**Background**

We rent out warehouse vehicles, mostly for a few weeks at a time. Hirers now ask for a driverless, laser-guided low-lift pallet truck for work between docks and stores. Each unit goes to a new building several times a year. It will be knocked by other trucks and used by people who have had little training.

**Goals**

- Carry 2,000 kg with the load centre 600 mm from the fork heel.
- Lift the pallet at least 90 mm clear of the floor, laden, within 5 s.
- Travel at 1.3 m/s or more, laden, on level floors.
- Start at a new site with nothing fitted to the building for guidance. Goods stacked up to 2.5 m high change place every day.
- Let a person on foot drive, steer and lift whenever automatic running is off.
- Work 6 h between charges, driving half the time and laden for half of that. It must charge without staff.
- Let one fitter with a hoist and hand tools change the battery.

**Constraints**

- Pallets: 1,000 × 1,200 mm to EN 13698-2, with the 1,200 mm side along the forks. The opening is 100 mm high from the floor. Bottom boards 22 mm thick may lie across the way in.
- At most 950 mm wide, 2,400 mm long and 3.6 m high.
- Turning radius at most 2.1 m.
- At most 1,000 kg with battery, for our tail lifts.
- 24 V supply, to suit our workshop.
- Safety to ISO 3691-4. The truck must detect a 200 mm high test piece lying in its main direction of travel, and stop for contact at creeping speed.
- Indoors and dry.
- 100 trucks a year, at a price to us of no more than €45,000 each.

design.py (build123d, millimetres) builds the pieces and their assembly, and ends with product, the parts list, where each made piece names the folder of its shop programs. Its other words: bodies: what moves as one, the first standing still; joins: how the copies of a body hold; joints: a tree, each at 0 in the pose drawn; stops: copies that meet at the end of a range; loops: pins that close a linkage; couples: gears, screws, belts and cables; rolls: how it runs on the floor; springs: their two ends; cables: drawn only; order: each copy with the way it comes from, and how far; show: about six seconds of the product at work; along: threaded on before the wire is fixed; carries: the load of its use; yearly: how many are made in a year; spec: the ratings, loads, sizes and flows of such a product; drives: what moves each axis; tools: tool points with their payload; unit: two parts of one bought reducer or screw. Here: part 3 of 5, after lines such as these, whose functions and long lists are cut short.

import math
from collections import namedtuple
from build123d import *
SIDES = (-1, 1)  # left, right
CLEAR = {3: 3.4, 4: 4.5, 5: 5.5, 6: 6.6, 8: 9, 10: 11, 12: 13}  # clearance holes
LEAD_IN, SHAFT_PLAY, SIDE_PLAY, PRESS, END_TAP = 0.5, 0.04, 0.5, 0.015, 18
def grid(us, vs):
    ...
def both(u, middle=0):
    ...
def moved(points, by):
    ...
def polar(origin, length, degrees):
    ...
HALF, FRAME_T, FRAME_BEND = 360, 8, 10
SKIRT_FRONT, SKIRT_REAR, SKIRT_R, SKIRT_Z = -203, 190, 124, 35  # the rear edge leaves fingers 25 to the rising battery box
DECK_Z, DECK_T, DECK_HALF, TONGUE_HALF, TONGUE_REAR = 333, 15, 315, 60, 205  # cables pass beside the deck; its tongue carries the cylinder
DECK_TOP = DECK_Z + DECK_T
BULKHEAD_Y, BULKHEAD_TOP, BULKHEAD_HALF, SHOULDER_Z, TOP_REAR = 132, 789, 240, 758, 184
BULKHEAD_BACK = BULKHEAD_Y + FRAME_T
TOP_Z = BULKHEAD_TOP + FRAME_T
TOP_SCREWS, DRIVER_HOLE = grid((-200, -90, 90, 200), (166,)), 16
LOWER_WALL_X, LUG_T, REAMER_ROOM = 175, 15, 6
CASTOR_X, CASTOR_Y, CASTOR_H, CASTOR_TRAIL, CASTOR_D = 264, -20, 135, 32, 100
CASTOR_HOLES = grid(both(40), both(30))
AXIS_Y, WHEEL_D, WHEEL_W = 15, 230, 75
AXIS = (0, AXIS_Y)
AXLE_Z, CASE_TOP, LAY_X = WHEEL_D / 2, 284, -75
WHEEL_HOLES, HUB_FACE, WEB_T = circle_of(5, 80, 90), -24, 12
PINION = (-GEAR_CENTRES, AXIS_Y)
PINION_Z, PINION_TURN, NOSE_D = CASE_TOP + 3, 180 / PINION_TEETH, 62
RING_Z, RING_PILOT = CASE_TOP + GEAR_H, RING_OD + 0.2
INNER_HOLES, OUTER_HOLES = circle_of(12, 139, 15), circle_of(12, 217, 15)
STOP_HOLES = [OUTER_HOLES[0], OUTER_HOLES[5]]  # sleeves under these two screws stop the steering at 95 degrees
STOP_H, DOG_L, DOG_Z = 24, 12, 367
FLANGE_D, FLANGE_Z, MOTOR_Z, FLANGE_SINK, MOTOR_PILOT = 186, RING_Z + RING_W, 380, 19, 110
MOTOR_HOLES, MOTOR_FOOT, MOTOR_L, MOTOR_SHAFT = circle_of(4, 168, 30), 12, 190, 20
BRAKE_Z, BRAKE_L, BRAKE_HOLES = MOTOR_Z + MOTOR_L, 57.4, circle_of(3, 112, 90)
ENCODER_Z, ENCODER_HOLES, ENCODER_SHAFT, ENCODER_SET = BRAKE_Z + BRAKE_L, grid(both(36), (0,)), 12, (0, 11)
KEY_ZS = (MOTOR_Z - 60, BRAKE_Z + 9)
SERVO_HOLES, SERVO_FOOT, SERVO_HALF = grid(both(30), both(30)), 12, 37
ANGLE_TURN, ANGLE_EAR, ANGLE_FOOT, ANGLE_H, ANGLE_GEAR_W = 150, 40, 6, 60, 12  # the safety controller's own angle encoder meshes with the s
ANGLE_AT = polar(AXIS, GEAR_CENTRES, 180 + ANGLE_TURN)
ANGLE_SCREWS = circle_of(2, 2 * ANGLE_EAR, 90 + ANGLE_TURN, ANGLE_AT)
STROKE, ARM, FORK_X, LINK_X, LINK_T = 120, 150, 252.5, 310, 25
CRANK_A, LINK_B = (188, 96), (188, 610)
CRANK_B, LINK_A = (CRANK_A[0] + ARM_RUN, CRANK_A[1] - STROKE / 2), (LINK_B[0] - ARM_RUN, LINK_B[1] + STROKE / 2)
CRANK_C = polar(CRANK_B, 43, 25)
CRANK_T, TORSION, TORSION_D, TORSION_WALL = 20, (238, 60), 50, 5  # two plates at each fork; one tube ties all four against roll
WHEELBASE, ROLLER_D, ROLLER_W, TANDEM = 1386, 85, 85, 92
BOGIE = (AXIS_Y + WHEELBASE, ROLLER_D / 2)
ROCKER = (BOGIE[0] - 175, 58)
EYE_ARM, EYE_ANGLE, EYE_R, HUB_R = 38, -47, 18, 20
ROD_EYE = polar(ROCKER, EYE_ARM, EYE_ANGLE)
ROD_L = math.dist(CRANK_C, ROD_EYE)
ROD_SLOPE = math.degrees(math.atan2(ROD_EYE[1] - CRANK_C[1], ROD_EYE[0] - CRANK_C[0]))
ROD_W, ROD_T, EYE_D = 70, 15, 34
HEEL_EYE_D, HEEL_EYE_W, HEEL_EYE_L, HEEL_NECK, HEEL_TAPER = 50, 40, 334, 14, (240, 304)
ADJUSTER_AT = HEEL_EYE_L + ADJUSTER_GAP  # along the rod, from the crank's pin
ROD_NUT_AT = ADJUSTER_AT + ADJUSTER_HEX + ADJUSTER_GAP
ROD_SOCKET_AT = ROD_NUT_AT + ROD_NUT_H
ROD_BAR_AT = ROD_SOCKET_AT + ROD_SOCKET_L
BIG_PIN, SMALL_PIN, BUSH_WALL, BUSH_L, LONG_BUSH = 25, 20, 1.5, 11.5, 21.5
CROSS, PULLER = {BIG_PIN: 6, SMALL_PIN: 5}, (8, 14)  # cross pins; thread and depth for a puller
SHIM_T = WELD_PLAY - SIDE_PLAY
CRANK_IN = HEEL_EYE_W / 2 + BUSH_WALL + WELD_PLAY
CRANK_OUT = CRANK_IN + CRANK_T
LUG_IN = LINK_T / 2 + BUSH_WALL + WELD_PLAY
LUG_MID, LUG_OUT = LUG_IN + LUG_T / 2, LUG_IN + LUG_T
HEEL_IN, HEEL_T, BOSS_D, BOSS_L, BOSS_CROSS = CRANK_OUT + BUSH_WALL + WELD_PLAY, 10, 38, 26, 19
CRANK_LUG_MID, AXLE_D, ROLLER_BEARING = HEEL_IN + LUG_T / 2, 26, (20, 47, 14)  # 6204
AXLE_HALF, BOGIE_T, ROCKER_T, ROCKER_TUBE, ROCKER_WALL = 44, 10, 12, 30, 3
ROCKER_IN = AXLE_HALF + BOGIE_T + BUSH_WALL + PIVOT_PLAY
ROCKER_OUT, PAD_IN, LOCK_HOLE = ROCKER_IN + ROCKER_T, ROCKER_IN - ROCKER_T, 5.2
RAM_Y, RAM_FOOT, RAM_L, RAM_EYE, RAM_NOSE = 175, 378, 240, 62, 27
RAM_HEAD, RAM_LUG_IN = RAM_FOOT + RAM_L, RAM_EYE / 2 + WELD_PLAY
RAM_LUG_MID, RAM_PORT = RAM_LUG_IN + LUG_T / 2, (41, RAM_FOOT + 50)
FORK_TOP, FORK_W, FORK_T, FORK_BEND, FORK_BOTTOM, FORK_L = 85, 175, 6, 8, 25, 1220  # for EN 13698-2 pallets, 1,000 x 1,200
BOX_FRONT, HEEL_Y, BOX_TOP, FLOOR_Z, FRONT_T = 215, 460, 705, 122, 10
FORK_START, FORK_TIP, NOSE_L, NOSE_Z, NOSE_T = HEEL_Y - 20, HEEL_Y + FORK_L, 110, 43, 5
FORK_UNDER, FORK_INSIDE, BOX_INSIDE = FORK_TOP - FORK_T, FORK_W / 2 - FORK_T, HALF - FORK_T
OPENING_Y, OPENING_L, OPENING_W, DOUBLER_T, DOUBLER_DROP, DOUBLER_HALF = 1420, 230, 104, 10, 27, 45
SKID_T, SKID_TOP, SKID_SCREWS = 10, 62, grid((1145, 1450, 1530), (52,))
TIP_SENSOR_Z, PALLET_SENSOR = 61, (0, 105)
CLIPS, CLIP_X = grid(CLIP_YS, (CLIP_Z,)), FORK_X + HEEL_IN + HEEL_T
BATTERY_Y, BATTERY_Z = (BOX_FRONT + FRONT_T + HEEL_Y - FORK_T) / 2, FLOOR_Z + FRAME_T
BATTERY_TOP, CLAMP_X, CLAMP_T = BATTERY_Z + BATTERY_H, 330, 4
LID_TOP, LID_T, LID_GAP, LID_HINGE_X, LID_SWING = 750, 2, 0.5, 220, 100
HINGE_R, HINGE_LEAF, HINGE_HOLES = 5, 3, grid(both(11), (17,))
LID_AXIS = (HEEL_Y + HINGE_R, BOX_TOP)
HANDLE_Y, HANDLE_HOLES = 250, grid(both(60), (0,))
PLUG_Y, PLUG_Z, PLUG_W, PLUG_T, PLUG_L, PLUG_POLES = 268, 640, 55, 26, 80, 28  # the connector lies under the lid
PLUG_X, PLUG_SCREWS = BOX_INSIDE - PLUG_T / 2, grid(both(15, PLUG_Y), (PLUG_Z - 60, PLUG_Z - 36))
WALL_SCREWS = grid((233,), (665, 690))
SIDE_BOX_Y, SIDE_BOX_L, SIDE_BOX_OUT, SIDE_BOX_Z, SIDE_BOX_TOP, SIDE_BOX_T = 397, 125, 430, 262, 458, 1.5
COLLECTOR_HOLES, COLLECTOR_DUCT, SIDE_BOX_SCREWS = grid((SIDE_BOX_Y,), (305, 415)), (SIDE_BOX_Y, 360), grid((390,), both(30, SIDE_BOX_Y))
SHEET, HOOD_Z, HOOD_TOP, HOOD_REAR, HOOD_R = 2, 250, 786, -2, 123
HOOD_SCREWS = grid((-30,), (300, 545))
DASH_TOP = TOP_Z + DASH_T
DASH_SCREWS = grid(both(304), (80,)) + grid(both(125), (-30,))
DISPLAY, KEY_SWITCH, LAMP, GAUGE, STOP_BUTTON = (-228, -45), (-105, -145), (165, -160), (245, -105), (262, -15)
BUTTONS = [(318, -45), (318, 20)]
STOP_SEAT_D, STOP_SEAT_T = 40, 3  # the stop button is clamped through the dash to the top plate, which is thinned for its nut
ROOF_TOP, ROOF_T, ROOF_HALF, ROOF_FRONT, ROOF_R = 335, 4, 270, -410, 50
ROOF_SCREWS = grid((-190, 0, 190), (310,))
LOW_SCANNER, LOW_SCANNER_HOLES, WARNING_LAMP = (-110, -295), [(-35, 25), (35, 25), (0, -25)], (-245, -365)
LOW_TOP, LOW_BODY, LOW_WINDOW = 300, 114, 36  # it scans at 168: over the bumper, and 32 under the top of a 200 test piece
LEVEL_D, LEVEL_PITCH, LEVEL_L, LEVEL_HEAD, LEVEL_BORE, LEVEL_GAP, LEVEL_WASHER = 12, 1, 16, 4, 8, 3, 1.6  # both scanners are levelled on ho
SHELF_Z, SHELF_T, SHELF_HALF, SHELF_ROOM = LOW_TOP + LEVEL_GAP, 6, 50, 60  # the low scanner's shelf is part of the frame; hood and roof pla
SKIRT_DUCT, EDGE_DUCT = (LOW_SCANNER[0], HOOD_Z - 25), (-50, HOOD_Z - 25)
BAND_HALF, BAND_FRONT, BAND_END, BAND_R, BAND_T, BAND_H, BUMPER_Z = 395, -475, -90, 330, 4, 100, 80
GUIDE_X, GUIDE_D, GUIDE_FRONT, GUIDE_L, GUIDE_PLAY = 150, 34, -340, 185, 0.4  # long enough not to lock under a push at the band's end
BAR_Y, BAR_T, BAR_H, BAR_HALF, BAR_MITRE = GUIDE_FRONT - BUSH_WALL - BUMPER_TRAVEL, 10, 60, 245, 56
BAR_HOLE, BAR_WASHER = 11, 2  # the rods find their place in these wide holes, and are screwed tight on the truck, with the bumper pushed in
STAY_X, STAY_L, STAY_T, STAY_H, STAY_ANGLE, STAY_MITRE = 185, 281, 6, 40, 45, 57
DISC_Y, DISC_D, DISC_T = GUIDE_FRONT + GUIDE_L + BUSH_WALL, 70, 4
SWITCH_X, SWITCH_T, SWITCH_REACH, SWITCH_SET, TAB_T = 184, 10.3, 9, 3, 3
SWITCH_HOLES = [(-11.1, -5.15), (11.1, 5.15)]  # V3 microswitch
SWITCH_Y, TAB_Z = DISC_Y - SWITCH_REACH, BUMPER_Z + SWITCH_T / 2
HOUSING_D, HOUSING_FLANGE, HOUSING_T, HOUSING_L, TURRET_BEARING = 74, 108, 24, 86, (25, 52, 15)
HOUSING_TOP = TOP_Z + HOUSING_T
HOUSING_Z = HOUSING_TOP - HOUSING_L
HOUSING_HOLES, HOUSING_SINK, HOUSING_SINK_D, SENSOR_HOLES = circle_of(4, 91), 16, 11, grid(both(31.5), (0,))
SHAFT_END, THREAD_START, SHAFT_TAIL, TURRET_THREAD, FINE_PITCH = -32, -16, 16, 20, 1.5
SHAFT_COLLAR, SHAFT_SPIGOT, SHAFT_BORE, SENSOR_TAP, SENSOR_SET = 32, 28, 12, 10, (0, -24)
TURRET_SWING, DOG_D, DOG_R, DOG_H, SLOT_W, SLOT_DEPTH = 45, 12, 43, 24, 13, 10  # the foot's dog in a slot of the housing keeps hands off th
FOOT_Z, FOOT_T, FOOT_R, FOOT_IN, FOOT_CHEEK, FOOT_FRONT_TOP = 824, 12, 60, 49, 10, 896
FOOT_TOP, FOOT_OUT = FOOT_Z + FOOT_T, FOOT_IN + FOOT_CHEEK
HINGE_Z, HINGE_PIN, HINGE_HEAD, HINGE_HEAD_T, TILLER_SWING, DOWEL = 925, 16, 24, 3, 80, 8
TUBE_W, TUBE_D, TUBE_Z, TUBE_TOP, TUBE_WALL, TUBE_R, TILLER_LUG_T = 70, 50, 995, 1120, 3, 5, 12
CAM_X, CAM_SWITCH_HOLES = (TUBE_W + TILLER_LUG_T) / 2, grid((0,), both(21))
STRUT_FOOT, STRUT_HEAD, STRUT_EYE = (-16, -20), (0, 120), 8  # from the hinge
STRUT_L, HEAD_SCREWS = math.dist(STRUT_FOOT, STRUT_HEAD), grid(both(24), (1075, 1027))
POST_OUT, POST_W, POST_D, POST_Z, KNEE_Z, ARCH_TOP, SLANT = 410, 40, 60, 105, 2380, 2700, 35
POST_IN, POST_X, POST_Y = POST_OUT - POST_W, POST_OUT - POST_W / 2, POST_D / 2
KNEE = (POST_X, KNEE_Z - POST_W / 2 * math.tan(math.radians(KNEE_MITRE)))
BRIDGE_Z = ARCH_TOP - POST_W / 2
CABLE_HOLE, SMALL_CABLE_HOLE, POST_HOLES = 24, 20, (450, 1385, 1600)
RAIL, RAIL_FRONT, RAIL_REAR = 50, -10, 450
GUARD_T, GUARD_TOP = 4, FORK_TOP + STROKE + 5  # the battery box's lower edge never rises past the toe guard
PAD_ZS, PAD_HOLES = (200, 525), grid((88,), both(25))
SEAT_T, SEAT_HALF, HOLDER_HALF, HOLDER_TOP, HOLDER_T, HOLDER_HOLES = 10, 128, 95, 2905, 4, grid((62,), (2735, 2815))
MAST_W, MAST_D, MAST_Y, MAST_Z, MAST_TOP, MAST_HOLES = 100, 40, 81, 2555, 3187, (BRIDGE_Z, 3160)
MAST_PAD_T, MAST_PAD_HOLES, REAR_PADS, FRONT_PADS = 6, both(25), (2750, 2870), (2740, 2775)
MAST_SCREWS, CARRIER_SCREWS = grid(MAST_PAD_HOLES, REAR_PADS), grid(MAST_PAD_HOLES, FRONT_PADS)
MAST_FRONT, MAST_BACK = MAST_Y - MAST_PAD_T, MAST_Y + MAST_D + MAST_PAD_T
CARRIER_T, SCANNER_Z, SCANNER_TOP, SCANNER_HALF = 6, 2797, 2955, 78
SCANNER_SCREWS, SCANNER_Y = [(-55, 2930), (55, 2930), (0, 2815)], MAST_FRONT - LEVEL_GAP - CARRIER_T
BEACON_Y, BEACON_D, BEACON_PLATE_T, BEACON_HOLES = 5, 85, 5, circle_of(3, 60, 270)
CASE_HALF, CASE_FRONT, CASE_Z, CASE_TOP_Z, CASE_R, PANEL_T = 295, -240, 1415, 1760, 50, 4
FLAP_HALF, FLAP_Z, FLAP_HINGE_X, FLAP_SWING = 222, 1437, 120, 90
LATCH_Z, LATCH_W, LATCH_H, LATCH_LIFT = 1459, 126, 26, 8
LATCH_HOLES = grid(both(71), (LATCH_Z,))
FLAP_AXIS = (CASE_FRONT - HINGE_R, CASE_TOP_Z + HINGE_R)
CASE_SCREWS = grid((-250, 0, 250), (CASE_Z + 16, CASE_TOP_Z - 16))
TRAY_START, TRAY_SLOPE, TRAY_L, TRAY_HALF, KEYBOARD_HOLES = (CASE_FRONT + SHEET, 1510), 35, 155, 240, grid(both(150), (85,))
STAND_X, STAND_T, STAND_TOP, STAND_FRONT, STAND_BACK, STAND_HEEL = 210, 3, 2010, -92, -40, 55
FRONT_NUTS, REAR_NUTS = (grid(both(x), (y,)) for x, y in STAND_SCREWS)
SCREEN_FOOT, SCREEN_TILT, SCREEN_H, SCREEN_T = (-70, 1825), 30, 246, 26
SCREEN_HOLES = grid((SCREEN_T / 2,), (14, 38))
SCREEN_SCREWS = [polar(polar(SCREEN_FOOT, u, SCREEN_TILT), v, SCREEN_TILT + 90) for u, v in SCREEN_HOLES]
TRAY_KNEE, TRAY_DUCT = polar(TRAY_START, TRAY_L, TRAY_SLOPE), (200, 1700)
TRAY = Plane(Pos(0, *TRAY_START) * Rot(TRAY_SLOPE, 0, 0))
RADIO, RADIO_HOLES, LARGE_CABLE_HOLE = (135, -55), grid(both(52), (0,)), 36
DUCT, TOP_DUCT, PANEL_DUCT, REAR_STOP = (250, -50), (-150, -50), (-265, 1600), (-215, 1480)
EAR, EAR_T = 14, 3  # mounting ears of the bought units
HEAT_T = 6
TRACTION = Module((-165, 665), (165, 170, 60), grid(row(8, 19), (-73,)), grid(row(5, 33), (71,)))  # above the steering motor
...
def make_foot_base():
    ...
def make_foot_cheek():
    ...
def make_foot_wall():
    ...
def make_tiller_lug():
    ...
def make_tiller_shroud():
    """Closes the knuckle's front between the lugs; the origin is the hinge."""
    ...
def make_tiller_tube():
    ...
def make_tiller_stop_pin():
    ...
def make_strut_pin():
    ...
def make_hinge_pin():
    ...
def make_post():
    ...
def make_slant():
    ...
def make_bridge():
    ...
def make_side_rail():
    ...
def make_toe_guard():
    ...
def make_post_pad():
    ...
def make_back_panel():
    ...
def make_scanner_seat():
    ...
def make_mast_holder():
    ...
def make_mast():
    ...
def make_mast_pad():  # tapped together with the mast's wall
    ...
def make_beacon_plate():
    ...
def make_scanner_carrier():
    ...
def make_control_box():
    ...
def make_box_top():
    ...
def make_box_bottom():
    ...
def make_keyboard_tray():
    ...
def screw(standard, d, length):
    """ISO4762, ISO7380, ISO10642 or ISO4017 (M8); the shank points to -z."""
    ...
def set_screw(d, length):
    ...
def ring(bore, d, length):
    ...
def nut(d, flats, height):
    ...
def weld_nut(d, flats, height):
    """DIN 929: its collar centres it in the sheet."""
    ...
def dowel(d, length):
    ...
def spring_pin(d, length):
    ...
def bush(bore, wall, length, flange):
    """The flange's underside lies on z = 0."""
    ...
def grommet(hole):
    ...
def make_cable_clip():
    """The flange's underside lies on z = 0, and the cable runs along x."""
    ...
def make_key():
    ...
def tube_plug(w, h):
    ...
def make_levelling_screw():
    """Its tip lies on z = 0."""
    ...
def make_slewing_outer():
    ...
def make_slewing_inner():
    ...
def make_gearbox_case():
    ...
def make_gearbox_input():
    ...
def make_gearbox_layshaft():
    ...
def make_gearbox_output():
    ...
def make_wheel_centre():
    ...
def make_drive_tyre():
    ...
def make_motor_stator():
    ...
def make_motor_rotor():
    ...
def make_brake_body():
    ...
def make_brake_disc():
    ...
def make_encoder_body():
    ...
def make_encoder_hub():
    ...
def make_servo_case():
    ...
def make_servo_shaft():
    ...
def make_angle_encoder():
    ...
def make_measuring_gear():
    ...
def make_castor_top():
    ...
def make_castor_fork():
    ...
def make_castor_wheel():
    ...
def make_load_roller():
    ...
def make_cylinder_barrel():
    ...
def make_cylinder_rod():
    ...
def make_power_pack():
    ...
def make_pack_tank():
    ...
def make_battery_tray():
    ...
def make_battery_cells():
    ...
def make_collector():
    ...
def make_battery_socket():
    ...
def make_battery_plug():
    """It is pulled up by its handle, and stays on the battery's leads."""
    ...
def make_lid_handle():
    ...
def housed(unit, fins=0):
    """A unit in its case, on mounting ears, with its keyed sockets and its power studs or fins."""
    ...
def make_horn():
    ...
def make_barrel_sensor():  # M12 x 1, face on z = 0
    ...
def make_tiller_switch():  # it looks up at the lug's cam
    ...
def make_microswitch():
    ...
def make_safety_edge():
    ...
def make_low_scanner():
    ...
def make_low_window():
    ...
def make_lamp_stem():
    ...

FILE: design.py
def make_warning_lamp():
    with BuildPart() as lamp:
        turned((0, -106), (46, -106, 10), (46, -68, 5), (0, -68), place=Pos(-22, 0, 0))
    return lamp.part


def panel_neck():
    """Thread M22 x 1 and body of a panel control, below its face on z = 0."""
    disc(22, -14, 0)
    sleeve(0, 19, -42, -13)


def make_stop_button():
    with BuildPart() as button:
        panel_neck()
        turned((0, 0), (15, 0), (15, 10), (11, 12), (11, 28), (22, 30), (22, 40, 6), (0, 43))
    return button.part


def make_push_button():
    with BuildPart() as button:
        panel_neck()
        turned((0, 0), (14, 0), (14, 4), (10, 6), (10, 9, 1), (0, 9))
    return button.part


def make_key_switch():
    with BuildPart() as switch:
        panel_neck()
        sleeve(0, 30, 0, 10, 2)
        extrude(plane_y(2.5) * rectangle(-13, 13, 6, 28, 5), 5)
    return switch.part


def make_dash_lamp():
    with BuildPart() as lamp:
        panel_neck()
        turned((0, 0), (27, 0), (27, 22, 16), (0, 24))
    return lamp.part


def make_gauge():
    with BuildPart() as gauge:
        panel_neck()
        block(*both(36), *both(16), 0, 6, 5)
        block(*both(28), *both(9), 5, 6, 2, CUT)
    return gauge.part


def make_display():
    with BuildPart() as display:
        panel_neck()
        block(*both(65), *both(78), 0, 6, 8)
        block(*both(56), *both(68), 5, 6, 3, CUT)
    return display.part


def make_scanner_body():
    """Hung upside down; the origin lies under its back."""
    high = SCANNER_TOP - SCANNER_Z
    with BuildPart() as body:
        extrude(nosed(SCANNER_HALF, -148, 0, 72, 4), high)
        block(*both(90), -150, -42, 12, high - 50, mode=CUT)
        rounds(16, grid((-30, 0, 30), (-30,)), high, high + 14)  # M12 plugs
        holes(12, grid(both(52), (-128,)), high - 16)  # recesses of the cover's screws
        holes(6, moved(SCANNER_SCREWS, (0, -SCANNER_Z)), end=14, plane=Plane.XZ)
    return body.part


def make_scanner_window():
    high = SCANNER_TOP - SCANNER_Z
    with BuildPart() as window:
        turned((0, 12), (64, 12), (72, high - 50), (0, high - 50), place=Pos(0, -72, 0))
        block(*both(90), -42, 10, 0, high, mode=CUT)
    return window.part


def make_beacon_base():
    with BuildPart() as base:
        sleeve(0, BEACON_D, -60, 0, 2)
        holes(4, BEACON_HOLES, -13)
    return base.part


def make_beacon_lens():
    r = BEACON_D / 2
    with BuildPart() as lens:
        turned((r, -60), (r - 1, -168, 14), (0, -170), (0, -167), (r - 4, -165, 11), (r - 3, -60))
    return lens.part


def make_monitor():
    with BuildPart() as monitor:
        extrude(plane_y(SCREEN_T) * rectangle(*both(STAND_X), 0, SCREEN_H, 5), SCREEN_T)
        extrude(plane_y(1.5) * rectangle(*both(STAND_X - 12), 16, SCREEN_H - 12), 1.5, mode=CUT)
        extrude(plane_y(SCREEN_T + 16) * rectangle(*both(140), 30, 170, 12), 16)
        for side in SIDES:
            holes(5, SCREEN_HOLES, side * (STAND_X - 12), side * STAND_X, Plane.YZ)
    return monitor.part


def make_keyboard():
    with BuildPart() as keyboard:
        block(*both(200), 20, 150, 0, 11, 5)
        with BuildSketch(plane_z(11)):
            for x, across, y, rows in ((-61, 14, 85, 5), (110, 3, 123, 2), (110, 3, 47, 1), (170, 3, 85, 5)):
                with Locations((x, y)), GridLocations(18.5, 19, across, rows):
                    Rectangle(15, 15)
            with Locations((-61, 30)):
                Rectangle(120, 12)
        extrude(amount=5)
        holes(4, KEYBOARD_HOLES, end=9.5)
    return keyboard.part


def make_radio():
    with BuildPart() as radio:
        block(*both(59), *both(12), 0, EAR_T, 3)
        extrude(plane_y(35) * outline((-45, 0), (45, 0), (45, 36, 12), (-45, 22, 18)), 70)
        holes(CLEAR[4], RADIO_HOLES)
    return radio.part


def make_tiller_sensor():
    with BuildPart() as body:
        sleeve(0, HOUSING_D, -34, 0)
        holes(44, start=-15)
        holes(30.2)
        holes(5, [SENSOR_SET], 0, plane=Plane.XZ)  # for the set screw's key
        holes(CLEAR[4], SENSOR_HOLES)
    return body.part


def make_tiller_magnet():
    with BuildPart() as hub:
        sleeve(SHAFT_TAIL + 0.02, 30, -31, -17)
        holes(3, [SENSOR_SET], 0, plane=Plane.XZ)
    return hub.part


# ---------------------------------------------------------------- bought: tiller head, gas spring, hinges, latch
def make_tiller_head():
    """The origin is the top of the tiller's tube."""
    with BuildPart() as head:
        with BuildSketch(plane_y(8)):
            half = [(50, 0, 150), (150, 28, 90), (200, 85, 60), (190, 182, 58), (45, 178)]
            add(outline(*half, *[(-p[0], *p[1:]) for p in half[::-1]]))
            for side in SIDES:
                add(outline((side * 56, 76, 14), (side * 168, 76, 26), (side * 166, 154, 34), (side * 56, 150, 14)), mode=CUT)
        extrude(amount=30)
        fillet(head.edges().filter_by(Plane.XZ), 11)
        rows = [(0, 38, -30, 28), (60, 42, -38, 34), (150, 48, -44, 42), (200, 50, -44, 44), (218, 44, -30, 36)]
        loft([plane_z(z) * rectangle(-half, half, front, rear, 10) for z, half, front, rear in rows], ruled=True)
        for side in SIDES:  # thumb throttles
            extrude(plane_x(side * 58 - 12) * belt((-7, 170, 22), (-7, 198, 9)), 24)
        block(*both(TUBE_W / 2 - TUBE_WALL - 0.1), *both(TUBE_D / 2 - TUBE_WALL), -50, 0, 3)
        for side in SIDES:  # two legs reach down past the gas spring
            block(*both(6.5, side * 24), TUBE_WALL - TUBE_D / 2, -7, -103, 0, 3)
        add(make_belly_button(), mode=CUT)
        add(make_head_cover(), mode=CUT)
        holes(14, [(0, 8)], end=40)
        holes(5, moved(HEAD_SCREWS, (0, -TUBE_TOP)), 8, plane=Plane.XZ)
    return head.part


def make_belly_button():
    with BuildPart() as button:
        extrude(plane_x(-42) * outline((-52, 172, 6), (-20, 172), (30, 215), (22, 246, 14), (-48, 238, 24)), 84)
        extrude(plane_y(60) * outline((-42, 160), (42, 160), (42, 222, 20), (20, 250, 10), (-20, 250, 10), (-42, 222, 20)), 120, mode=KEEP)
    return button.part


def make_head_cover():
    with BuildPart() as cover:
        extrude(plane_x(-30) * outline((-34, 10), (-26, 10), (-36, 164), (-48, 164, 3), (-42, 60, 100)), 60)
        block(-30, 30, -50, -40.5, 61, 63, mode=CUT)  # seam
    return cover.part


def make_strut_rod():  # along x from its eye
    with BuildPart() as rod:
        disc(14, *both(STRUT_EYE / 2))
        disc(7.9, 5, 70, Plane.YZ)
        disc(13.9, 70, 76, Plane.YZ)
        holes(DOWEL + 0.1)
    return rod.part


def make_strut_tube():
    with BuildPart() as tube:
        disc(14, *both(STRUT_EYE / 2), at=(STRUT_L, 0))
        disc(7.9, STRUT_L - 16, STRUT_L - 5, Plane.YZ)
        disc(18, 56, STRUT_L - 15, Plane.YZ)
        holes(14, start=66, end=STRUT_L - 24, plane=Plane.YZ)
        holes(8, start=0, end=66, plane=Plane.YZ)
        holes(DOWEL + 0.1, [(STRUT_L, 0)])
    return tube.part


def hinge_leaf(way, stop=None):
    """The axis is x. The fixed leaf (way 1) has the outer knuckles and the pin; the other has a nose that stops it at an angle from flat."""
    with BuildPart() as leaf:
        block(-20, 20, *sorted((way * (HINGE_R + 0.5), way * 25)), -HINGE_R, HINGE_LEAF - HINGE_R)
        for start, end in ((-20, -8), (8, 20)) if way > 0 else ((-7.9, 7.9),):
            disc(2 * HINGE_R, start, end, Plane.YZ)
            block(start, end, *sorted((0, way * 6)), -HINGE_R, HINGE_LEAF - HINGE_R)
        if way > 0:
            disc(5, -8, 8, Plane.YZ)
        else:
            extrude(plane_x(-7.9) * (Rot(0, 0, stop) * rectangle(3, 8, HINGE_LEAF - HINGE_R, 1)), 15.8)
            holes(5.05, plane=Plane.YZ)
        holes(CLEAR[4], [(u, way * v) for u, v in HINGE_HOLES])
    return leaf.part


def make_latch_body():
    with BuildPart() as body:
        block(*both(79), *both(LATCH_H / 2), -12, 0, 2)
        block(*both(LATCH_W / 2), *both(LATCH_H / 2), 0, 3.5, 2)
        block(*both(58), *both(9), -6, 4, mode=CUT)
        block(29.9, 46.1, -LATCH_H, 0, -3.9, -0.7, mode=CUT)
        holes(3, moved(LATCH_HOLES, (0, -LATCH_Z)), -9)
    return body.part


def make_latch_bolt():
    with BuildPart() as bolt:
        block(22, 57.9, -9, 9 - LATCH_LIFT, -5.9, 4, 1)
        block(30, 46, -30, -8, -3.8, -0.8)
    return bolt.part


# ---------------------------------------------------------------- where the pieces sit
FORKS, LINKS = both(FORK_X), both(LINK_X)
UNIT, TURRET, HEAD = Pos(*AXIS, 0), Pos(*AXIS, HOUSING_Z), Pos(*AXIS, TUBE_TOP)
TILLER_AXIS = (AXIS_Y, HINGE_Z)
STRUT_LOW, STRUT_HIGH = moved([STRUT_FOOT, STRUT_HEAD], TILLER_AXIS)
ROLLERS = grid(both(TANDEM / 2, BOGIE[0]), (BOGIE[1],))
CASTORS = grid(both(CASTOR_X), (CASTOR_Y,))
GUIDES = grid(both(GUIDE_X), (BUMPER_Z,))
AXLE = (AXIS_Y, AXLE_Z)
ABOUT, OVER, REARWARD = Rot(0, 0, 180), Rot(0, 180, 0), Rot(-90, 0, 0)

def across(at, middles=(0,)):
    """Places on a pivot, with z along the truck's x."""
    return [p for x in middles for p in on(plane_x(x), [at])]


def astride(inner, t, at=(0, 0), middles=(0,)):
    """Two plates of thickness t, inner from each middle."""
    return across(at, [x + dx for x in middles for dx in (-inner - t, inner)])


def locking(places, z):
    """The cross pins of pivot pins."""
    return [p * Pos(0, 0, z) * Rot(90, 0, 0) for p in places]


def spots(z, points, flip=False):
    return on(plane_z(z), points, flip)


def raised(places, z):
    return [p * Pos(0, 0, z) for p in places]


def along_rods(at):
    """Places on both rods, with z toward the rocker and x across the truck."""
    return [p * Pos(at, 0, 0) * Rot(0, 90, 0) for p in RODS]


ROLLER_SEATS = pairs(ROLLER_W / 2 - ROLLER_BEARING[2], ROLLERS, FORKS)
RODS = [p * Rot(0, 0, ROD_SLOPE) for p in across(CRANK_C, FORKS)]
ROD_ENDS, ROD_FRONT = [p * Pos(ROD_L, 0, 0) for p in RODS], (0, *polar((0, 0), -1, ROD_SLOPE))
ROCKER_PADS = [p * Rot(0, 0, EYE_ANGLE) * Rot(180 * (side > 0), 0, 0) for x in FORKS for side in SIDES for p in across(ROCKER, [x + side * ROCKER_IN])]
LINK_PINS = [p for at in (LINK_A, LINK_B) for p in pairs(LINK_X, [at], [0])]  # the puller's thread looks inward
SENSOR_NUTS = on(plane_y(FORK_TIP - 3 - NOSE_T), grid(FORKS, (TIP_SENSOR_Z,))) + on(plane_y(BULKHEAD_Y), LIMIT_SWITCHES) + on(plane_y(HEEL_Y - FORK_T), [PALLET_SENSOR])
CONNECTOR, CAM_SWITCH, HANDLE = Pos(PLUG_X, PLUG_Y, PLUG_Z), Pos(CAM_X, AXIS_Y, FOOT_TOP), Pos(0, HANDLE_Y, LID_TOP)
STRUT = across(STRUT_LOW)[0] * Rot(0, 0, math.degrees(math.atan2(STRUT_HEAD[1] - STRUT_FOOT[1], STRUT_HEAD[0] - STRUT_FOOT[0])))
STRUT_WAY = (STRUT * Pos(1, 0, 0)).position - STRUT.position
PINION_AT = Pos(*PINION, PINION_Z) * Rot(0, 0, PINION_TURN)
ANGLE_ENCODER = Pos(*ANGLE_AT, 0) * Rot(0, 0, ANGLE_TURN)
LOW_LEVELS, MAST_LEVELS = spots(LOW_TOP, moved(LOW_SCANNER_HOLES, LOW_SCANNER)), on(plane_y(MAST_FRONT), CARRIER_SCREWS)  # the tips of the levelling screws
LEVEL_TOP = LEVEL_L + LEVEL_HEAD
LID_HINGES = [Pos(x, *LID_AXIS) * REARWARD for x in both(LID_HINGE_X)]
FLAP_HINGES = [Pos(x, *FLAP_AXIS) for x in both(FLAP_HINGE_X)]
SWITCHES = [Pos(-SWITCH_X, SWITCH_Y, BUMPER_Z) * OVER, Pos(SWITCH_X, SWITCH_Y, BUMPER_Z)]
CLAMPS = [Pos(-CLAMP_X, BATTERY_Y, BATTERY_TOP) * ABOUT, Pos(CLAMP_X, BATTERY_Y, BATTERY_TOP)]
CONTROLS = [DISPLAY, KEY_SWITCH, LAMP, GAUGE, STOP_BUTTON, *BUTTONS]
LATCH = on(plane_y(CASE_FRONT + SHEET), [(0, LATCH_Z)])[0]
SCANNER = Pos(0, SCANNER_Y, SCANNER_Z)
BEACON = Pos(0, BEACON_Y, MAST_Z - BEACON_PLATE_T)
ROOF_UNDER = ROOF_TOP - ROOF_T
SWITCH_SCREWS = [(side * (SWITCH_X + u), SWITCH_Y + v) for side in SIDES for u, v in SWITCH_HOLES]
LID_SCREWS, FLAP_SCREWS, TOP_HINGE_SCREWS = hinge_holes(both(LID_HINGE_X), BOX_TOP, 1), hinge_holes(both(FLAP_HINGE_X), FLAP_AXIS[1], -1), hinge_holes(both(FLAP_HINGE_X), FLAP_AXIS[0], 1)

# Each kind of screw: standard, thread, length, places. All are set with medium threadlocker; threads in plastic cases are brass inserts.
SCREWS = {
    "Ring screw": ("ISO4762", 8, 30, spots(DECK_TOP, moved([p for p in OUTER_HOLES if p not in STOP_HOLES], AXIS))),
    "Stop screw": ("ISO4762", 8, 55, spots(DECK_TOP + STOP_H, moved(STOP_HOLES, AXIS))),
    "Stack screw": ("ISO4762", 8, 90, spots(MOTOR_Z - FLANGE_SINK, moved(INNER_HOLES, AXIS))),
    "Dog screw": ("ISO4762", 8, 25, on(plane_y(AXIS_Y - FLANGE_D / 2 - DOG_L), [(0, DOG_Z)])),
    "Wheel screw": ("ISO4762", 12, 30, on(plane_x(HUB_FACE + WEB_T), moved(WHEEL_HOLES, AXLE))),
    "Motor screw": ("ISO4762", 8, 25, spots(MOTOR_Z + MOTOR_FOOT, moved(MOTOR_HOLES, AXIS))),
    "Brake screw": ("ISO4762", 6, 70, spots(ENCODER_Z, moved(BRAKE_HOLES, AXIS))),
    "Encoder screw": ("ISO4762", 4, 10, spots(ENCODER_Z + 3, moved(ENCODER_HOLES, AXIS))),
    "Servo screw": ("ISO4762", 6, 25, spots(DECK_TOP + SERVO_FOOT, moved(SERVO_HOLES, PINION))),
    "Angle encoder screw": ("ISO4762", 6, 16, spots(DECK_TOP + ANGLE_FOOT, ANGLE_SCREWS)),
    "Pinion screw": ("ISO4762", 6, 16, spots(PINION_Z - 2, [PINION], True)),
    "Castor screw": ("ISO4762", 8, 20, spots(CASTOR_H - 6, [p for c in CASTORS for p in moved(CASTOR_HOLES, c)], True)),
    "Axle screw": ("ISO10642", 10, 25, pairs(AXLE_HALF + BOGIE_T, ROLLERS, FORKS)),
    "Rocker screw": ("ISO4762", 5, 25, spots(ROCKER[1] - DOUBLER_DROP, [(x + FORK_INSIDE - DOUBLER_T / 2, ROCKER[0]) for x in FORKS], True)),
    "Pack screw": ("ISO4762", 10, 25, on(plane_y(BULKHEAD_BACK), PACK_HOLES, True)),
    "Controller screw": ("ISO4762", 6, 16, on(plane_y(BULKHEAD_Y - HEAT_T - EAR_T), ear_holes(*CONTROLLERS))),
    "Switchgear screw": ("ISO4762", 6, 10, on(plane_y(BULKHEAD_Y - EAR_T), ear_holes(*SWITCHGEAR)) + spots(DECK_TOP + EAR_T, ear_holes(*ON_DECK))),
    "Socket screw": ("ISO7380", 6, 16, on(plane_x(HALF), PLUG_SCREWS)),
    "Wall screw": ("ISO7380", 8, 10, on(plane_x(HALF), WALL_SCREWS)),
    "Skid screw": ("ISO10642", 6, 25, pairs(FORK_W / 2, SKID_SCREWS, FORKS)),
    "Handle screw": ("ISO7380", 5, 12, [HANDLE * p for p in spots(-LID_T, HANDLE_HOLES, True)]),
    "Tiller switch screw": ("ISO4762", 4, 12, [CAM_SWITCH * p for p in spots(EAR_T, CAM_SWITCH_HOLES)]),
    "Horn screw": ("ISO4762", 6, 25, spots(DECK_TOP + 14, [HORN])),
    "Top screw": ("ISO4762", 8, 16, spots(TOP_Z, TOP_SCREWS)),
    "Housing screw": ("ISO4762", 6, 16, spots(HOUSING_TOP - HOUSING_SINK, moved(HOUSING_HOLES, AXIS))),
    "Sensor screw": ("ISO4762", 4, 40, spots(HOUSING_Z - 34, moved(SENSOR_HOLES, AXIS), True)),
    "Dash screw": ("ISO7380", 6, 12, spots(DASH_TOP + 1.6, DASH_SCREWS)),
    "Hinge pin screw": ("ISO7380", 8, 16, across(TILLER_AXIS, [FOOT_OUT + 2])),
    "Head screw": ("ISO7380", 5, 16, on(plane_y(AXIS_Y - TUBE_D / 2), HEAD_SCREWS)),
    "Clamp screw": ("ISO4762", 8, 16, [p * Pos(0, 0, CLAMP_T) for p in CLAMPS]),
    "Box hinge screw": ("ISO7380", 4, 8, on(plane_y(HEEL_Y + HINGE_LEAF), hinge_holes(both(LID_HINGE_X), BOX_TOP, -1), True)),
    "Lid hinge screw": ("ISO7380", 4, 10, on(plane_y(HEEL_Y + HINGE_LEAF), LID_SCREWS, True)),
    "Collector screw": ("ISO4762", 6, 20, on(plane_x(HALF + 14), COLLECTOR_HOLES)),
    "Side box screw": ("ISO7380", 4, 10, spots(SIDE_BOX_TOP, SIDE_BOX_SCREWS)),
    "Post bolt": ("ISO4017", 8, 20, pairs(POST_IN, [(y, z + dz) for z in PAD_ZS for y, dz in PAD_HOLES], [0])),
    "Mast screw": ("ISO4762", 6, 14, on(plane_y(MAST_BACK + HOLDER_T), MAST_SCREWS, True)),
    "Carrier screw": ("ISO4762", 6, 35, raised(MAST_LEVELS, LEVEL_TOP + LEVEL_WASHER)),
    "Scanner screw": ("ISO10642", 6, 16, on(plane_y(SCANNER_Y + CARRIER_T), SCANNER_SCREWS, True)),
    "Low scanner screw": ("ISO7380", 6, 30, raised(LOW_LEVELS, LEVEL_TOP + LEVEL_WASHER)),
    "Beacon screw": ("ISO7380", 4, 16, spots(MAST_Z, moved(BEACON_HOLES, (0, BEACON_Y)))),
    "Module screw": ("ISO7380", 4, 8, on(plane_y(-EAR_T), ear_holes(*ON_PANEL))),
    "Board screw": ("ISO7380", 3, 6, on(plane_y(-STANDOFF - BOARD_T), moved(BOARD_HOLES, BOARD))),
    "Case screw": ("ISO7380", 4, 10, on(plane_y(PANEL_T), CASE_SCREWS, True)),
    "Keyboard screw": ("ISO7380", 4, 10, on(TRAY.offset(-SHEET), KEYBOARD_HOLES, True)),
    "Top hinge screw": ("ISO7380", 4, 10, spots(CASE_TOP_Z + HINGE_LEAF, TOP_HINGE_SCREWS)),
    "Flap screw": ("ISO7380", 4, 10, on(plane_y(CASE_FRONT - HINGE_LEAF), FLAP_SCREWS)),
    "Latch screw": ("ISO7380", 3, 8, on(plane_y(CASE_FRONT), LATCH_HOLES)),
    "Stand screw": ("ISO7380", 5, 12, spots(CASE_TOP_Z + STAND_T, FRONT_NUTS + REAR_NUTS)),
    "Monitor screw": ("ISO7380", 5, 12, pairs(STAND_X + STAND_T, SCREEN_SCREWS, [0])),
    "Radio screw": ("ISO7380", 4, 10, spots(CASE_TOP_Z + EAR_T, moved(RADIO_HOLES, RADIO))),
    "Bar screw": ("ISO4017", 8, 25, on(plane_y(BAR_Y - BAR_T - BAR_WASHER), GUIDES)),
    "Disc screw": ("ISO4762", 8, 16, on(plane_y(DISC_Y + DISC_T), GUIDES, True)),
    "Switch screw": ("ISO4762", 3, 16, spots(BUMPER_Z - SWITCH_T / 2, SWITCH_SCREWS, True)),
    "Hood screw": ("ISO7380", 6, 12, pairs(HALF + SHEET, HOOD_SCREWS, [0])),
    "Roof screw": ("ISO7380", 6, 16, on(plane_y(SKIRT_FRONT - SHEET - ROOF_T), ROOF_SCREWS)),
    "Fitting screw": ("ISO7380", 6, 16, spots(ROOF_TOP, [WARNING_LAMP])),
}


def each(places, piece):
    return [place * piece for place in places]


def screws(name):
    return each(SCREWS[name][3], screw(*SCREWS[name][:3]))


if __name__ == "__main__":
    big_bush, small_bush, long_bush = bush(BIG_PIN, BUSH_WALL, LONG_BUSH, 35), bush(SMALL_PIN, BUSH_WALL, BUSH_L, 30), bush(SMALL_PIN, BUSH_WALL, LONG_BUSH, 30)
    small_nut = weld_nut(4, 9, 3.5)
    assembly = Compound(children=[
        Location() * make_skirt(),  # Skirt-1
        Pos(0, 0, DECK_Z) * make_deck(),  # Deck-1
        Location() * make_bulkhead(),  # Bulkhead-1
        *each([Pos(0, BULKHEAD_Y, 0) * ABOUT * Plane.XZ.location, plane_y(BULKHEAD_BACK).location], make_lower_wall()),  # Lower wall
        *each([Pos(*CASTORS[0], CASTOR_H + DECK_T) * OVER, Pos(*CASTORS[1], CASTOR_H)], make_castor_plate()),  # Castor plate
        *each(astride(HEEL_IN, LUG_T, CRANK_A, FORKS), make_crank_lug()),  # Crank lug
        *each(astride(LUG_IN, LUG_T, LINK_A, LINKS), make_link_lug()),  # Link lug
        *each(astride(RAM_LUG_IN, LUG_T, (RAM_Y, RAM_FOOT)), make_cylinder_foot()),  # Cylinder foot
        *each(on(plane_y(GUIDE_FRONT + GUIDE_L), GUIDES), make_guide_sleeve()),  # Guide sleeve
        *each([Pos(-SWITCH_X, SWITCH_Y, TAB_Z + TAB_T) * OVER, Pos(SWITCH_X, SWITCH_Y, TAB_Z)], make_switch_tab()),  # Switch tab
        Pos(*LOW_SCANNER, SHELF_Z) * make_scanner_shelf(),  # Scanner shelf-1
        Pos(0, 0, BULKHEAD_TOP) * make_top_plate(),  # Top plate-1
        plane_y(BULKHEAD_Y).location * make_heat_plate(),  # Heat plate-1
        Location() * make_hood(),  # Hood-1
        Location() * make_dash(),  # Dash-1
        *each(spots(DASH_TOP, DASH_SCREWS), ring(6.4, 18, 1.6)),  # Dash washer
        Location() * make_roof_plate(),  # Roof plate-1
        *each(spots(0, CASTORS), make_castor_top()),  # Castor top
        *each(spots(0, CASTORS), make_castor_fork()),  # Castor fork
        *each(across((CASTOR_Y + CASTOR_TRAIL, CASTOR_D / 2), both(CASTOR_X)), make_castor_wheel()),  # Castor wheel
        Pos(*AXIS, RING_Z) * make_slewing_outer(),  # Slewing outer ring-1
        Pos(*AXIS, RING_Z) * make_slewing_inner(),  # Slewing inner ring-1
        Pos(*AXIS, CASE_TOP) * make_steering_gear(),  # Steering gear-1
        Pos(*AXIS, FLANGE_Z) * make_motor_flange(),  # Motor flange-1
        *each(spots(DECK_TOP, moved(STOP_HOLES, AXIS)), ring(8.4, 20, STOP_H)),  # Stop sleeve
        *each(on(plane_y(AXIS_Y - FLANGE_D / 2), [(0, DOG_Z)]), ring(8.4, 16, DOG_L)),  # Dog sleeve
        UNIT * make_gearbox_case(),  # Gearbox case-1
        UNIT * make_gearbox_input(),  # Gearbox input-1
        Pos(LAY_X, AXIS_Y, 0) * make_gearbox_layshaft(),  # Gearbox layshaft-1
        *each(across(AXLE), make_gearbox_output()),  # Gearbox output
        *each(across(AXLE), make_wheel_centre()),  # Wheel centre
        *each(across(AXLE), make_drive_tyre()),  # Drive tyre
        Pos(*AXIS, MOTOR_Z) * make_motor_stator(),  # Motor stator-1
        Pos(*AXIS, MOTOR_Z) * make_motor_rotor(),  # Motor rotor-1
        *each([Pos(*AXIS, z) for z in KEY_ZS] + [PINION_AT * Pos(0, 0, 1.5)], make_key()),  # Key
        Pos(*AXIS, BRAKE_Z) * make_brake_body(),  # Brake body-1
        Pos(*AXIS, BRAKE_Z) * make_brake_disc(),  # Brake disc-1
        Pos(*AXIS, ENCODER_Z) * make_encoder_body(),  # Encoder body-1
        Pos(*AXIS, ENCODER_Z) * make_encoder_hub(),  # Encoder hub-1
        *each([Pos(*AXIS, ENCODER_Z) * on(plane_y(-ENCODER_SHAFT / 2 - 5), [ENCODER_SET])[0], TURRET * on(plane_y(-SHAFT_TAIL / 2 - 5), [SENSOR_SET])[0]], set_screw(3, 5)),  # Set screw
        Pos(*PINION, DECK_TOP) * make_servo_case(),  # Steering motor-1
        PINION_AT * make_servo_shaft(),  # Steering motor shaft-1
        PINION_AT * make_pinion(),  # Pinion-1
        Pos(*PINION, PINION_Z - 2) * ring(6.6, 24, 2),  # Pinion washer-1
        ANGLE_ENCODER * Pos(0, 0, DECK_TOP) * Rot(0, 0, 90) * make_angle_encoder(),  # Angle encoder-1
        ANGLE_ENCODER * Pos(0, 0, PINION_Z) * Rot(0, 0, PINION_TURN) * make_measuring_gear(),  # Measuring gear-1
        Pos(0, RAM_Y, RAM_FOOT) * make_cylinder_barrel(),  # Cylinder barrel-1
        Pos(0, RAM_Y, RAM_HEAD) * make_cylinder_rod(),  # Cylinder rod-1
        Pos(*PACK, PACK_Z) * make_power_pack(),  # Power pack-1
        Pos(*PACK, PACK_Z) * make_pack_tank(),  # Oil tank-1
        *each(on(plane_y(BULKHEAD_Y - HEAT_T), [TRACTION.at]), housed(TRACTION)),  # Traction controller
        *each(on(plane_y(BULKHEAD_Y - HEAT_T), [STEERING.at]), housed(STEERING)),  # Steering controller
        *each(on(plane_y(BULKHEAD_Y), [CONTACTOR.at]), housed(CONTACTOR)),  # Contactor
        *each(on(plane_y(BULKHEAD_Y), [FUSE.at]), housed(FUSE)),  # Main fuse
        *each(on(plane_y(BULKHEAD_Y), [CHARGE_RELAY.at]), housed(CHARGE_RELAY)),  # Charge relay
        *each(spots(DECK_TOP, [JUNCTION.at]), housed(JUNCTION)),  # Junction box
        *each(spots(DECK_TOP, [SAFETY.at]), housed(SAFETY)),  # Safety controller
        Pos(*HORN, DECK_TOP) * make_horn(),  # Horn-1
        *each(on(plane_y(LIMIT_Y), LIMIT_SWITCHES, True), make_barrel_sensor()),  # Lift limit switch
        Location() * make_battery_box(),  # Battery box-1
        plane_y(BOX_FRONT + FRONT_T).location * make_box_front(),  # Box front-1
        Pos(0, 0, FLOOR_Z) * make_box_floor(),  # Box floor-1
        *each(spots(0, grid(FORKS, (0,))), make_fork()),  # Fork
        *each(spots(FORK_UNDER, grid(FORKS, (FORK_TIP - NOSE_L,))), make_nose_plate()),  # Nose plate
        *each(spots(NOSE_Z, grid(FORKS, (FORK_TIP - NOSE_L,))), make_nose_band()),  # Nose band
        *each(on(plane_y(FORK_TIP - 2), grid(FORKS, (TIP_SENSOR_Z,)), True), make_barrel_sensor()),  # Fork tip sensor
        *each(on(plane_y(HEEL_Y - 1), [PALLET_SENSOR], True), make_barrel_sensor()),  # Pallet sensor
        *each(SENSOR_NUTS, nut(12, 17, 4)),  # Sensor nut
        *each(astride(FORK_INSIDE - SKID_T, SKID_T, middles=FORKS), make_skid()),  # Skid
        *each([p * OVER for p in pairs(FORK_INSIDE - SKID_T, SKID_SCREWS, FORKS)], nut(6, 10, 5.2)),  # Skid nut
        *each(astride(HEEL_IN, HEEL_T, middles=FORKS), make_heel_plate()),  # Heel plate
        *each(pairs(HEEL_IN, [CRANK_B], FORKS), make_heel_boss()),  # Heel boss
        *each(pairs(CLIP_X, CLIPS, [0]), make_cable_clip()),  # Cable clip
        *each(astride(FORK_INSIDE - DOUBLER_T, DOUBLER_T, ROCKER, FORKS), make_doubler()),  # Doubler
        *each(astride(LUG_IN, LUG_T, LINK_B, LINKS), make_link_ear()),  # Link ear
        *each(astride(RAM_LUG_IN, LUG_T, (RAM_Y, RAM_HEAD)), make_cylinder_ear()),  # Cylinder ear
        *each([p * Pos(0, 0, -FRONT_T) for p in CLAMPS], make_ledge()),  # Ledge
        *each(CLAMPS, make_battery_clamp()),  # Battery clamp
        Pos(0, BATTERY_Y, BATTERY_Z) * make_battery_tray(),  # Battery tray-1
        Pos(0, BATTERY_Y, BATTERY_Z) * make_battery_cells(),  # Battery cells-1
        CONNECTOR * make_battery_socket(),  # Battery socket-1
        CONNECTOR * make_battery_plug(),  # Battery plug-1
        Location() * make_lid(),  # Lid-1
        HANDLE * make_lid_handle(),  # Lid handle-1
        *each(on(plane_y(HEEL_Y - LID_T), LID_SCREWS), small_nut),  # Lid nut
        *each(astride(HALF - LID_T, LID_T), make_lid_end()),  # Lid end
        *each(LID_HINGES, hinge_leaf(1)),  # Lid hinge base
        *each(LID_HINGES, hinge_leaf(-1, LID_SWING)),  # Lid hinge leaf
        Location() * make_collector(),  # Charging collector-1
        Location() * make_side_box(),  # Side box-1
        *each(astride(CRANK_IN, CRANK_T, CRANK_B, FORKS), make_crank()),  # Crank
        *each(across(TORSION), make_torsion_tube()),  # Torsion tube
        *each([p * Rot(0, 0, -math.degrees(math.asin(STROKE / 2 / ARM))) for p in across(LINK_A, [x - LINK_T / 2 for x in LINKS])], make_upper_link()),  # Upper link
        *each([p * Pos(0, 0, -HEEL_EYE_W / 2) for p in RODS], make_heel_eye()),  # Heel eye
        *each(along_rods(ADJUSTER_AT), make_rod_screw()),  # Rod screw
        *each(along_rods(ROD_NUT_AT), make_rod_nut()),  # Rod nut
        *each(along_rods(ROD_SOCKET_AT), make_rod_socket()),  # Rod socket
        *each([p * Pos(ROD_BAR_AT, -ROD_T / 2, 0) * REARWARD for p in RODS], make_rod_bar()),  # Rod bar
        *each(ROD_ENDS, make_rod_eye()),  # Rod eye
        *each(astride(ROCKER_IN, ROCKER_T, ROCKER, FORKS), make_rocker_arm()),  # Rocker arm
        *each(ROCKER_PADS, make_rocker_pad()),  # Rocker pad
        *each(across(ROCKER, FORKS), make_rocker_tube()),  # Rocker tube
        *each(pairs(AXLE_HALF, [BOGIE], FORKS), make_bogie_plate()),  # Bogie plate
        *each([p for x in FORKS for p in on(plane_x(x), ROLLERS)], make_roller_axle()),  # Roller axle
        *each([p for x in FORKS for p in on(plane_x(x), ROLLERS)], make_load_roller()),  # Load roller
        *each(ROLLER_SEATS, ring(ROLLER_BEARING[0], 28.6, ROLLER_BEARING[2])),  # Roller inner ring
        *each(ROLLER_SEATS, ring(29.2, *ROLLER_BEARING[1:])),  # Roller outer ring
        *each(pairs(ROLLER_W / 2, ROLLERS, FORKS), ring(20.2, 28, AXLE_HALF - ROLLER_W / 2)),  # Roller shim
        *each(pairs(CRANK_OUT, [CRANK_A, CRANK_B], FORKS) + [p * OVER for p in pairs(CRANK_IN, [CRANK_C], FORKS)], big_bush),  # Crank bush
        *each(pairs(LINK_T / 2, [LINK_A, LINK_B], LINKS), small_bush),  # Link bush
        *each(pairs(ROCKER_OUT, [ROCKER], FORKS), long_bush),  # Rocker bush
        *each([p * OVER for p in pairs(PAD_IN, [ROD_EYE], FORKS)], long_bush),  # Rod bush
        *each(pairs(AXLE_HALF + BOGIE_T, [BOGIE], FORKS), small_bush),  # Bogie bush
        *each([p for at in (CRANK_A, CRANK_B) for p in pairs(HEEL_IN - SHIM_T, [at], [FORK_X])] + pairs(RAM_LUG_IN - SHIM_T, [(RAM_Y, RAM_FOOT)], [0]), ring(BIG_PIN + 0.1, 35, SHIM_T)),  # Large shim
        *each(pairs(LUG_IN - SHIM_T, [LINK_A], LINKS), ring(SMALL_PIN + 0.1, 28, SHIM_T)),  # Small shim
        *each(across(CRANK_A, FORKS), make_frame_pin()),  # Frame pin
        *each(across(CRANK_B, FORKS), make_heel_pin()),  # Heel pin
        *each(RODS, make_crank_pin()),  # Crank pin
        *each(across((RAM_Y, RAM_FOOT)) + across((RAM_Y, RAM_HEAD)), make_cylinder_pin()),  # Cylinder pin
        *each(ROD_ENDS, make_rod_pin()),  # Rod pin
        *each(across(ROCKER, FORKS), make_rocker_pin()),  # Rocker pin
        *each(pairs(0, [BOGIE], FORKS), make_bogie_pin()),  # Bogie pin
        *each(LINK_PINS, make_link_pin()),  # Link pin

        *each(locking(across(CRANK_A, FORKS), CRANK_LUG_MID) + locking(across(CRANK_B, FORKS), HEEL_IN + BOSS_CROSS) + locking(RODS, 0)
              + locking(across((RAM_Y, RAM_FOOT)) + across((RAM_Y, RAM_HEAD)), -RAM_LUG_MID), spring_pin(CROSS[BIG_PIN], 36)),  # Large cross pin
        *each(locking(ROD_ENDS, 0) + locking(pairs(0, [BOGIE], FORKS), ROCKER_IN + ROCKER_T / 2) + locking(LINK_PINS, LUG_MID), spring_pin(CROSS[SMALL_PIN], 30)),  # Small cross pin
        Pos(0, 0, BUMPER_Z) * make_bumper_band(),  # Bumper band-1
        Pos(0, 0, BUMPER_Z) * make_safety_edge(),  # Safety edge-1
        Pos(0, BAR_Y - BAR_T / 2, BUMPER_Z) * make_bumper_bar(),  # Bumper bar-1
        *each([Pos(0, BAR_Y, BUMPER_Z) * turn * Pos(STAY_X, 0, 0) * Rot(0, 0, STAY_ANGLE) for turn in (OVER, Location())], make_bumper_stay()),  # Bumper stay
        *each(on(plane_y(BAR_Y), GUIDES, True), make_guide_rod()),  # Guide rod
        *each(on(plane_y(BAR_Y - BAR_T), GUIDES), ring(8.4, 24, BAR_WASHER)),  # Bar washer
        *each(on(plane_y(BAR_Y), GUIDES, True), make_bumper_spring()),  # Bumper spring
        *each(on(plane_y(DISC_Y), GUIDES, True), make_stop_disc()),  # Stop disc
        *each(on(plane_y(GUIDE_FRONT), GUIDES) + on(plane_y(GUIDE_FRONT + GUIDE_L), GUIDES, True), long_bush),  # Guide bush
        *each(SWITCHES, make_microswitch()),  # Bumper switch
        *each(spots(TAB_Z + TAB_T, SWITCH_SCREWS), nut(3, 5.5, 2.4)),  # Switch nut
        Pos(*LOW_SCANNER, LOW_TOP) * make_low_scanner(),  # Low scanner-1
        Pos(*LOW_SCANNER, LOW_TOP) * make_low_window(),  # Low scanner window-1
        *each(LOW_LEVELS + MAST_LEVELS, make_levelling_screw()),  # Levelling screw
        *each(raised(LOW_LEVELS, LEVEL_GAP + SHELF_T) + raised(MAST_LEVELS, LEVEL_GAP + CARRIER_T), nut(LEVEL_D, 17, 4)),  # Levelling nut
        *each(raised(LOW_LEVELS + MAST_LEVELS, LEVEL_TOP), ring(6.4, 12, LEVEL_WASHER)),  # Levelling washer
        Pos(*WARNING_LAMP, ROOF_UNDER) * make_lamp_stem(),  # Lamp stem-1
        Pos(*WARNING_LAMP, ROOF_UNDER) * make_warning_lamp(),  # Warning lamp-1
        Pos(*DISPLAY, DASH_TOP) * make_display(),  # Display-1
        Pos(*KEY_SWITCH, DASH_TOP) * make_key_switch(),  # Key switch-1
        Pos(*LAMP, DASH_TOP) * make_dash_lamp(),  # Dash lamp-1
        Pos(*GAUGE, DASH_TOP) * make_gauge(),  # Battery gauge-1
        *each(spots(DASH_TOP, [STOP_BUTTON]) + on(plane_y(PANEL_T), [REAR_STOP], True), make_stop_button()),  # Stop button
        *each(spots(DASH_TOP, BUTTONS), make_push_button()),  # Push button
        *each([p for at in CONTROLS for p in spots(TOP_Z - STOP_SEAT_T * (at == STOP_BUTTON), [at], True)] + on(plane_y(0), [REAR_STOP]), nut(22, 27, 5)),  # Panel nut
        TURRET * make_turret_housing(),  # Turret housing-1
        TURRET * make_turret_shaft(),  # Turret shaft-1
        *each([TURRET, TURRET * Pos(0, 0, HOUSING_L - TURRET_BEARING[2])], ring(TURRET_BEARING[0], 33.6, TURRET_BEARING[2])),  # Turret inner ring
        *each([TURRET, TURRET * Pos(0, 0, HOUSING_L - TURRET_BEARING[2])], ring(34.2, *TURRET_BEARING[1:])),  # Turret outer ring
        TURRET * Pos(0, 0, TURRET_BEARING[2]) * make_turret_spacer(),  # Turret spacer-1
        TURRET * Pos(0, 0, -2) * ring(20.1, 28, 2),  # Turret shim-1
        TURRET * Pos(0, 0, -12) * nut(20, 30, 10),  # Turret nut-1
        TURRET * make_tiller_sensor(),  # Tiller sensor-1
        TURRET * make_tiller_magnet(),  # Tiller sensor hub-1
        Pos(0, AXIS_Y - DOG_R, FOOT_TOP - DOG_H) * dowel(DOG_D, DOG_H),  # Turret dog-1
        Pos(*AXIS, FOOT_Z) * make_foot_base(),  # Foot base-1
        CAM_SWITCH * make_tiller_switch(),  # Tiller switch-1
        *each(astride(FOOT_IN, FOOT_CHEEK, TILLER_AXIS), make_foot_cheek()),  # Foot cheek
        *each([plane_y(y).location for y in (AXIS_Y - FOOT_R + BAND_T, AXIS_Y + FOOT_R)], make_foot_wall()),  # Foot wall
        *each(astride(TUBE_W / 2, TILLER_LUG_T, TILLER_AXIS), make_tiller_lug()),  # Tiller lug
        *each(across(TILLER_AXIS, [-TUBE_W / 2]), make_tiller_shroud()),  # Tiller shroud
        UNIT * make_tiller_tube(),  # Tiller tube-1
        *each(pairs(TUBE_W / 2 + TILLER_LUG_T, [TILLER_AXIS], [0]), bush(HINGE_PIN, 1, 12, 24)),  # Tiller bush
        *each(across(TILLER_AXIS), make_hinge_pin()),  # Hinge pin
        *each(across(TILLER_AXIS, [FOOT_OUT]), ring(8.4, 24, 2)),  # Hinge pin washer
        *each(across(STRUT_LOW), make_tiller_stop_pin()),  # Tiller stop pin
        *each(across(STRUT_HIGH), make_strut_pin()),  # Strut pin
        *each([p for at in (STRUT_LOW, STRUT_HIGH) for p in pairs(STRUT_EYE / 2 + SIDE_PLAY, [at], [0])], ring(8.2, 12, 27)),  # Strut spacer
        STRUT * make_strut_rod(),  # Gas spring rod-1
        STRUT * make_strut_tube(),  # Gas spring tube-1
        HEAD * make_tiller_head(),  # Tiller head-1
        HEAD * make_belly_button(),  # Belly button-1
        HEAD * make_head_cover(),  # Head cover-1
        *each([Pos(-POST_X, POST_Y, 0) * ABOUT, Pos(POST_X, POST_Y, 0)], make_post()),  # Post
        *each([Pos(0, POST_Y, 0) * turn * Pos(KNEE[0], 0, KNEE[1]) * Rot(0, -SLANT, 0) for turn in (ABOUT, Location())], make_slant()),  # Slant
        Pos(0, POST_Y, BRIDGE_Z) * Rot(0, -90, 0) * make_bridge(),  # Bridge-1
        *each(on(plane_y(RAIL_FRONT), grid(both(POST_IN + RAIL / 2), (POST_Z - RAIL / 2,)), True), make_side_rail()),  # Side rail
        *each([p for y in (RAIL_FRONT, RAIL_REAR) for p in on(plane_y(y), grid(both(POST_IN + RAIL / 2), (POST_Z - RAIL / 2,)), y > 0)], tube_plug(RAIL, RAIL)),  # Rail plug
        *each(astride(POST_IN - GUARD_T, GUARD_T), make_toe_guard()),  # Toe guard
        *each([p for z in PAD_ZS for p in astride(HALF, POST_IN - HALF, (0, z))], make_post_pad()),  # Post pad
        Location() * make_back_panel(),  # Back panel-1
        Pos(0, 0, ARCH_TOP) * make_scanner_seat(),  # Scanner seat-1
        Location() * make_mast_holder(),  # Mast holder-1
        Pos(0, MAST_Y + MAST_D / 2, 0) * make_mast(),  # Mast-1
        *each(on(plane_y(MAST_Y), grid((0,), FRONT_PADS)) + on(plane_y(MAST_BACK), grid((0,), REAR_PADS)), make_mast_pad()),  # Mast pad
        Pos(0, MAST_Y + MAST_D / 2, MAST_TOP) * tube_plug(MAST_W, MAST_D),  # Mast plug-1
        Pos(0, 0, MAST_Z - BEACON_PLATE_T) * make_beacon_plate(),  # Beacon plate-1
        BEACON * make_beacon_base(),  # Beacon base-1
        BEACON * make_beacon_lens(),  # Beacon lens-1
        Pos(0, SCANNER_Y, 0) * ABOUT * Plane.XZ.location * make_scanner_carrier(),  # Scanner carrier-1
        SCANNER * make_scanner_body(),  # Scanner-1
        SCANNER * make_scanner_window(),  # Scanner window-1
        Location() * make_control_box(),  # Control box-1
        Location() * make_box_top(),  # Box top-1
        *each(spots(CASE_TOP_Z - SHEET, FRONT_NUTS, True) + spots(CASE_TOP_Z - PANEL_T, REAR_NUTS, True), weld_nut(5, 10, 4)),  # Stand nut
        *each(spots(CASE_TOP_Z - SHEET, TOP_HINGE_SCREWS + moved(RADIO_HOLES, RADIO), True), small_nut),  # Top nut
        *each(on(plane_y(-SHEET), sorted(CASE_SCREWS, key=lambda p: p[1])), small_nut),  # Case nut
        *each([p for side in SIDES for p in on(plane_x(side * POST_IN), grid((POST_Y,), POST_HOLES), side > 0)] + spots(CASE_TOP_Z, [TOP_DUCT]) + spots(CASE_Z, [DUCT], True)
              + on(plane_y(SKIRT_FRONT), [SKIRT_DUCT]) + on(plane_y(BULKHEAD_BACK), [SIGNAL_HOLE], True) + on(plane_x(BOX_INSIDE), [COLLECTOR_DUCT], True)
              + on(plane_y(BOX_FRONT), [SIGNAL_EXIT]) + on(plane_x(HALF), [EDGE_DUCT]), grommet(CABLE_HOLE)),  # Grommet
        *each(on(plane_y(MAST_Y), grid((0,), MAST_HOLES)) + on(plane_y(POST_D), [(0, BRIDGE_Z)], True) + spots(ARCH_TOP - POST_W, [(0, POST_Y)], True)
              + on(plane_y(TRAY_KNEE[0]), [TRAY_DUCT]), grommet(SMALL_CABLE_HOLE)),  # Small grommet
        *each(on(plane_y(PANEL_T), [PANEL_DUCT], True) + on(plane_y(BULKHEAD_BACK), [POWER_HOLE], True) + on(plane_y(BOX_FRONT), [POWER_EXIT]), grommet(LARGE_CABLE_HOLE)),  # Large grommet
        Location() * make_box_bottom(),  # Box bottom-1
        Location() * make_keyboard_tray(),  # Keyboard tray-1
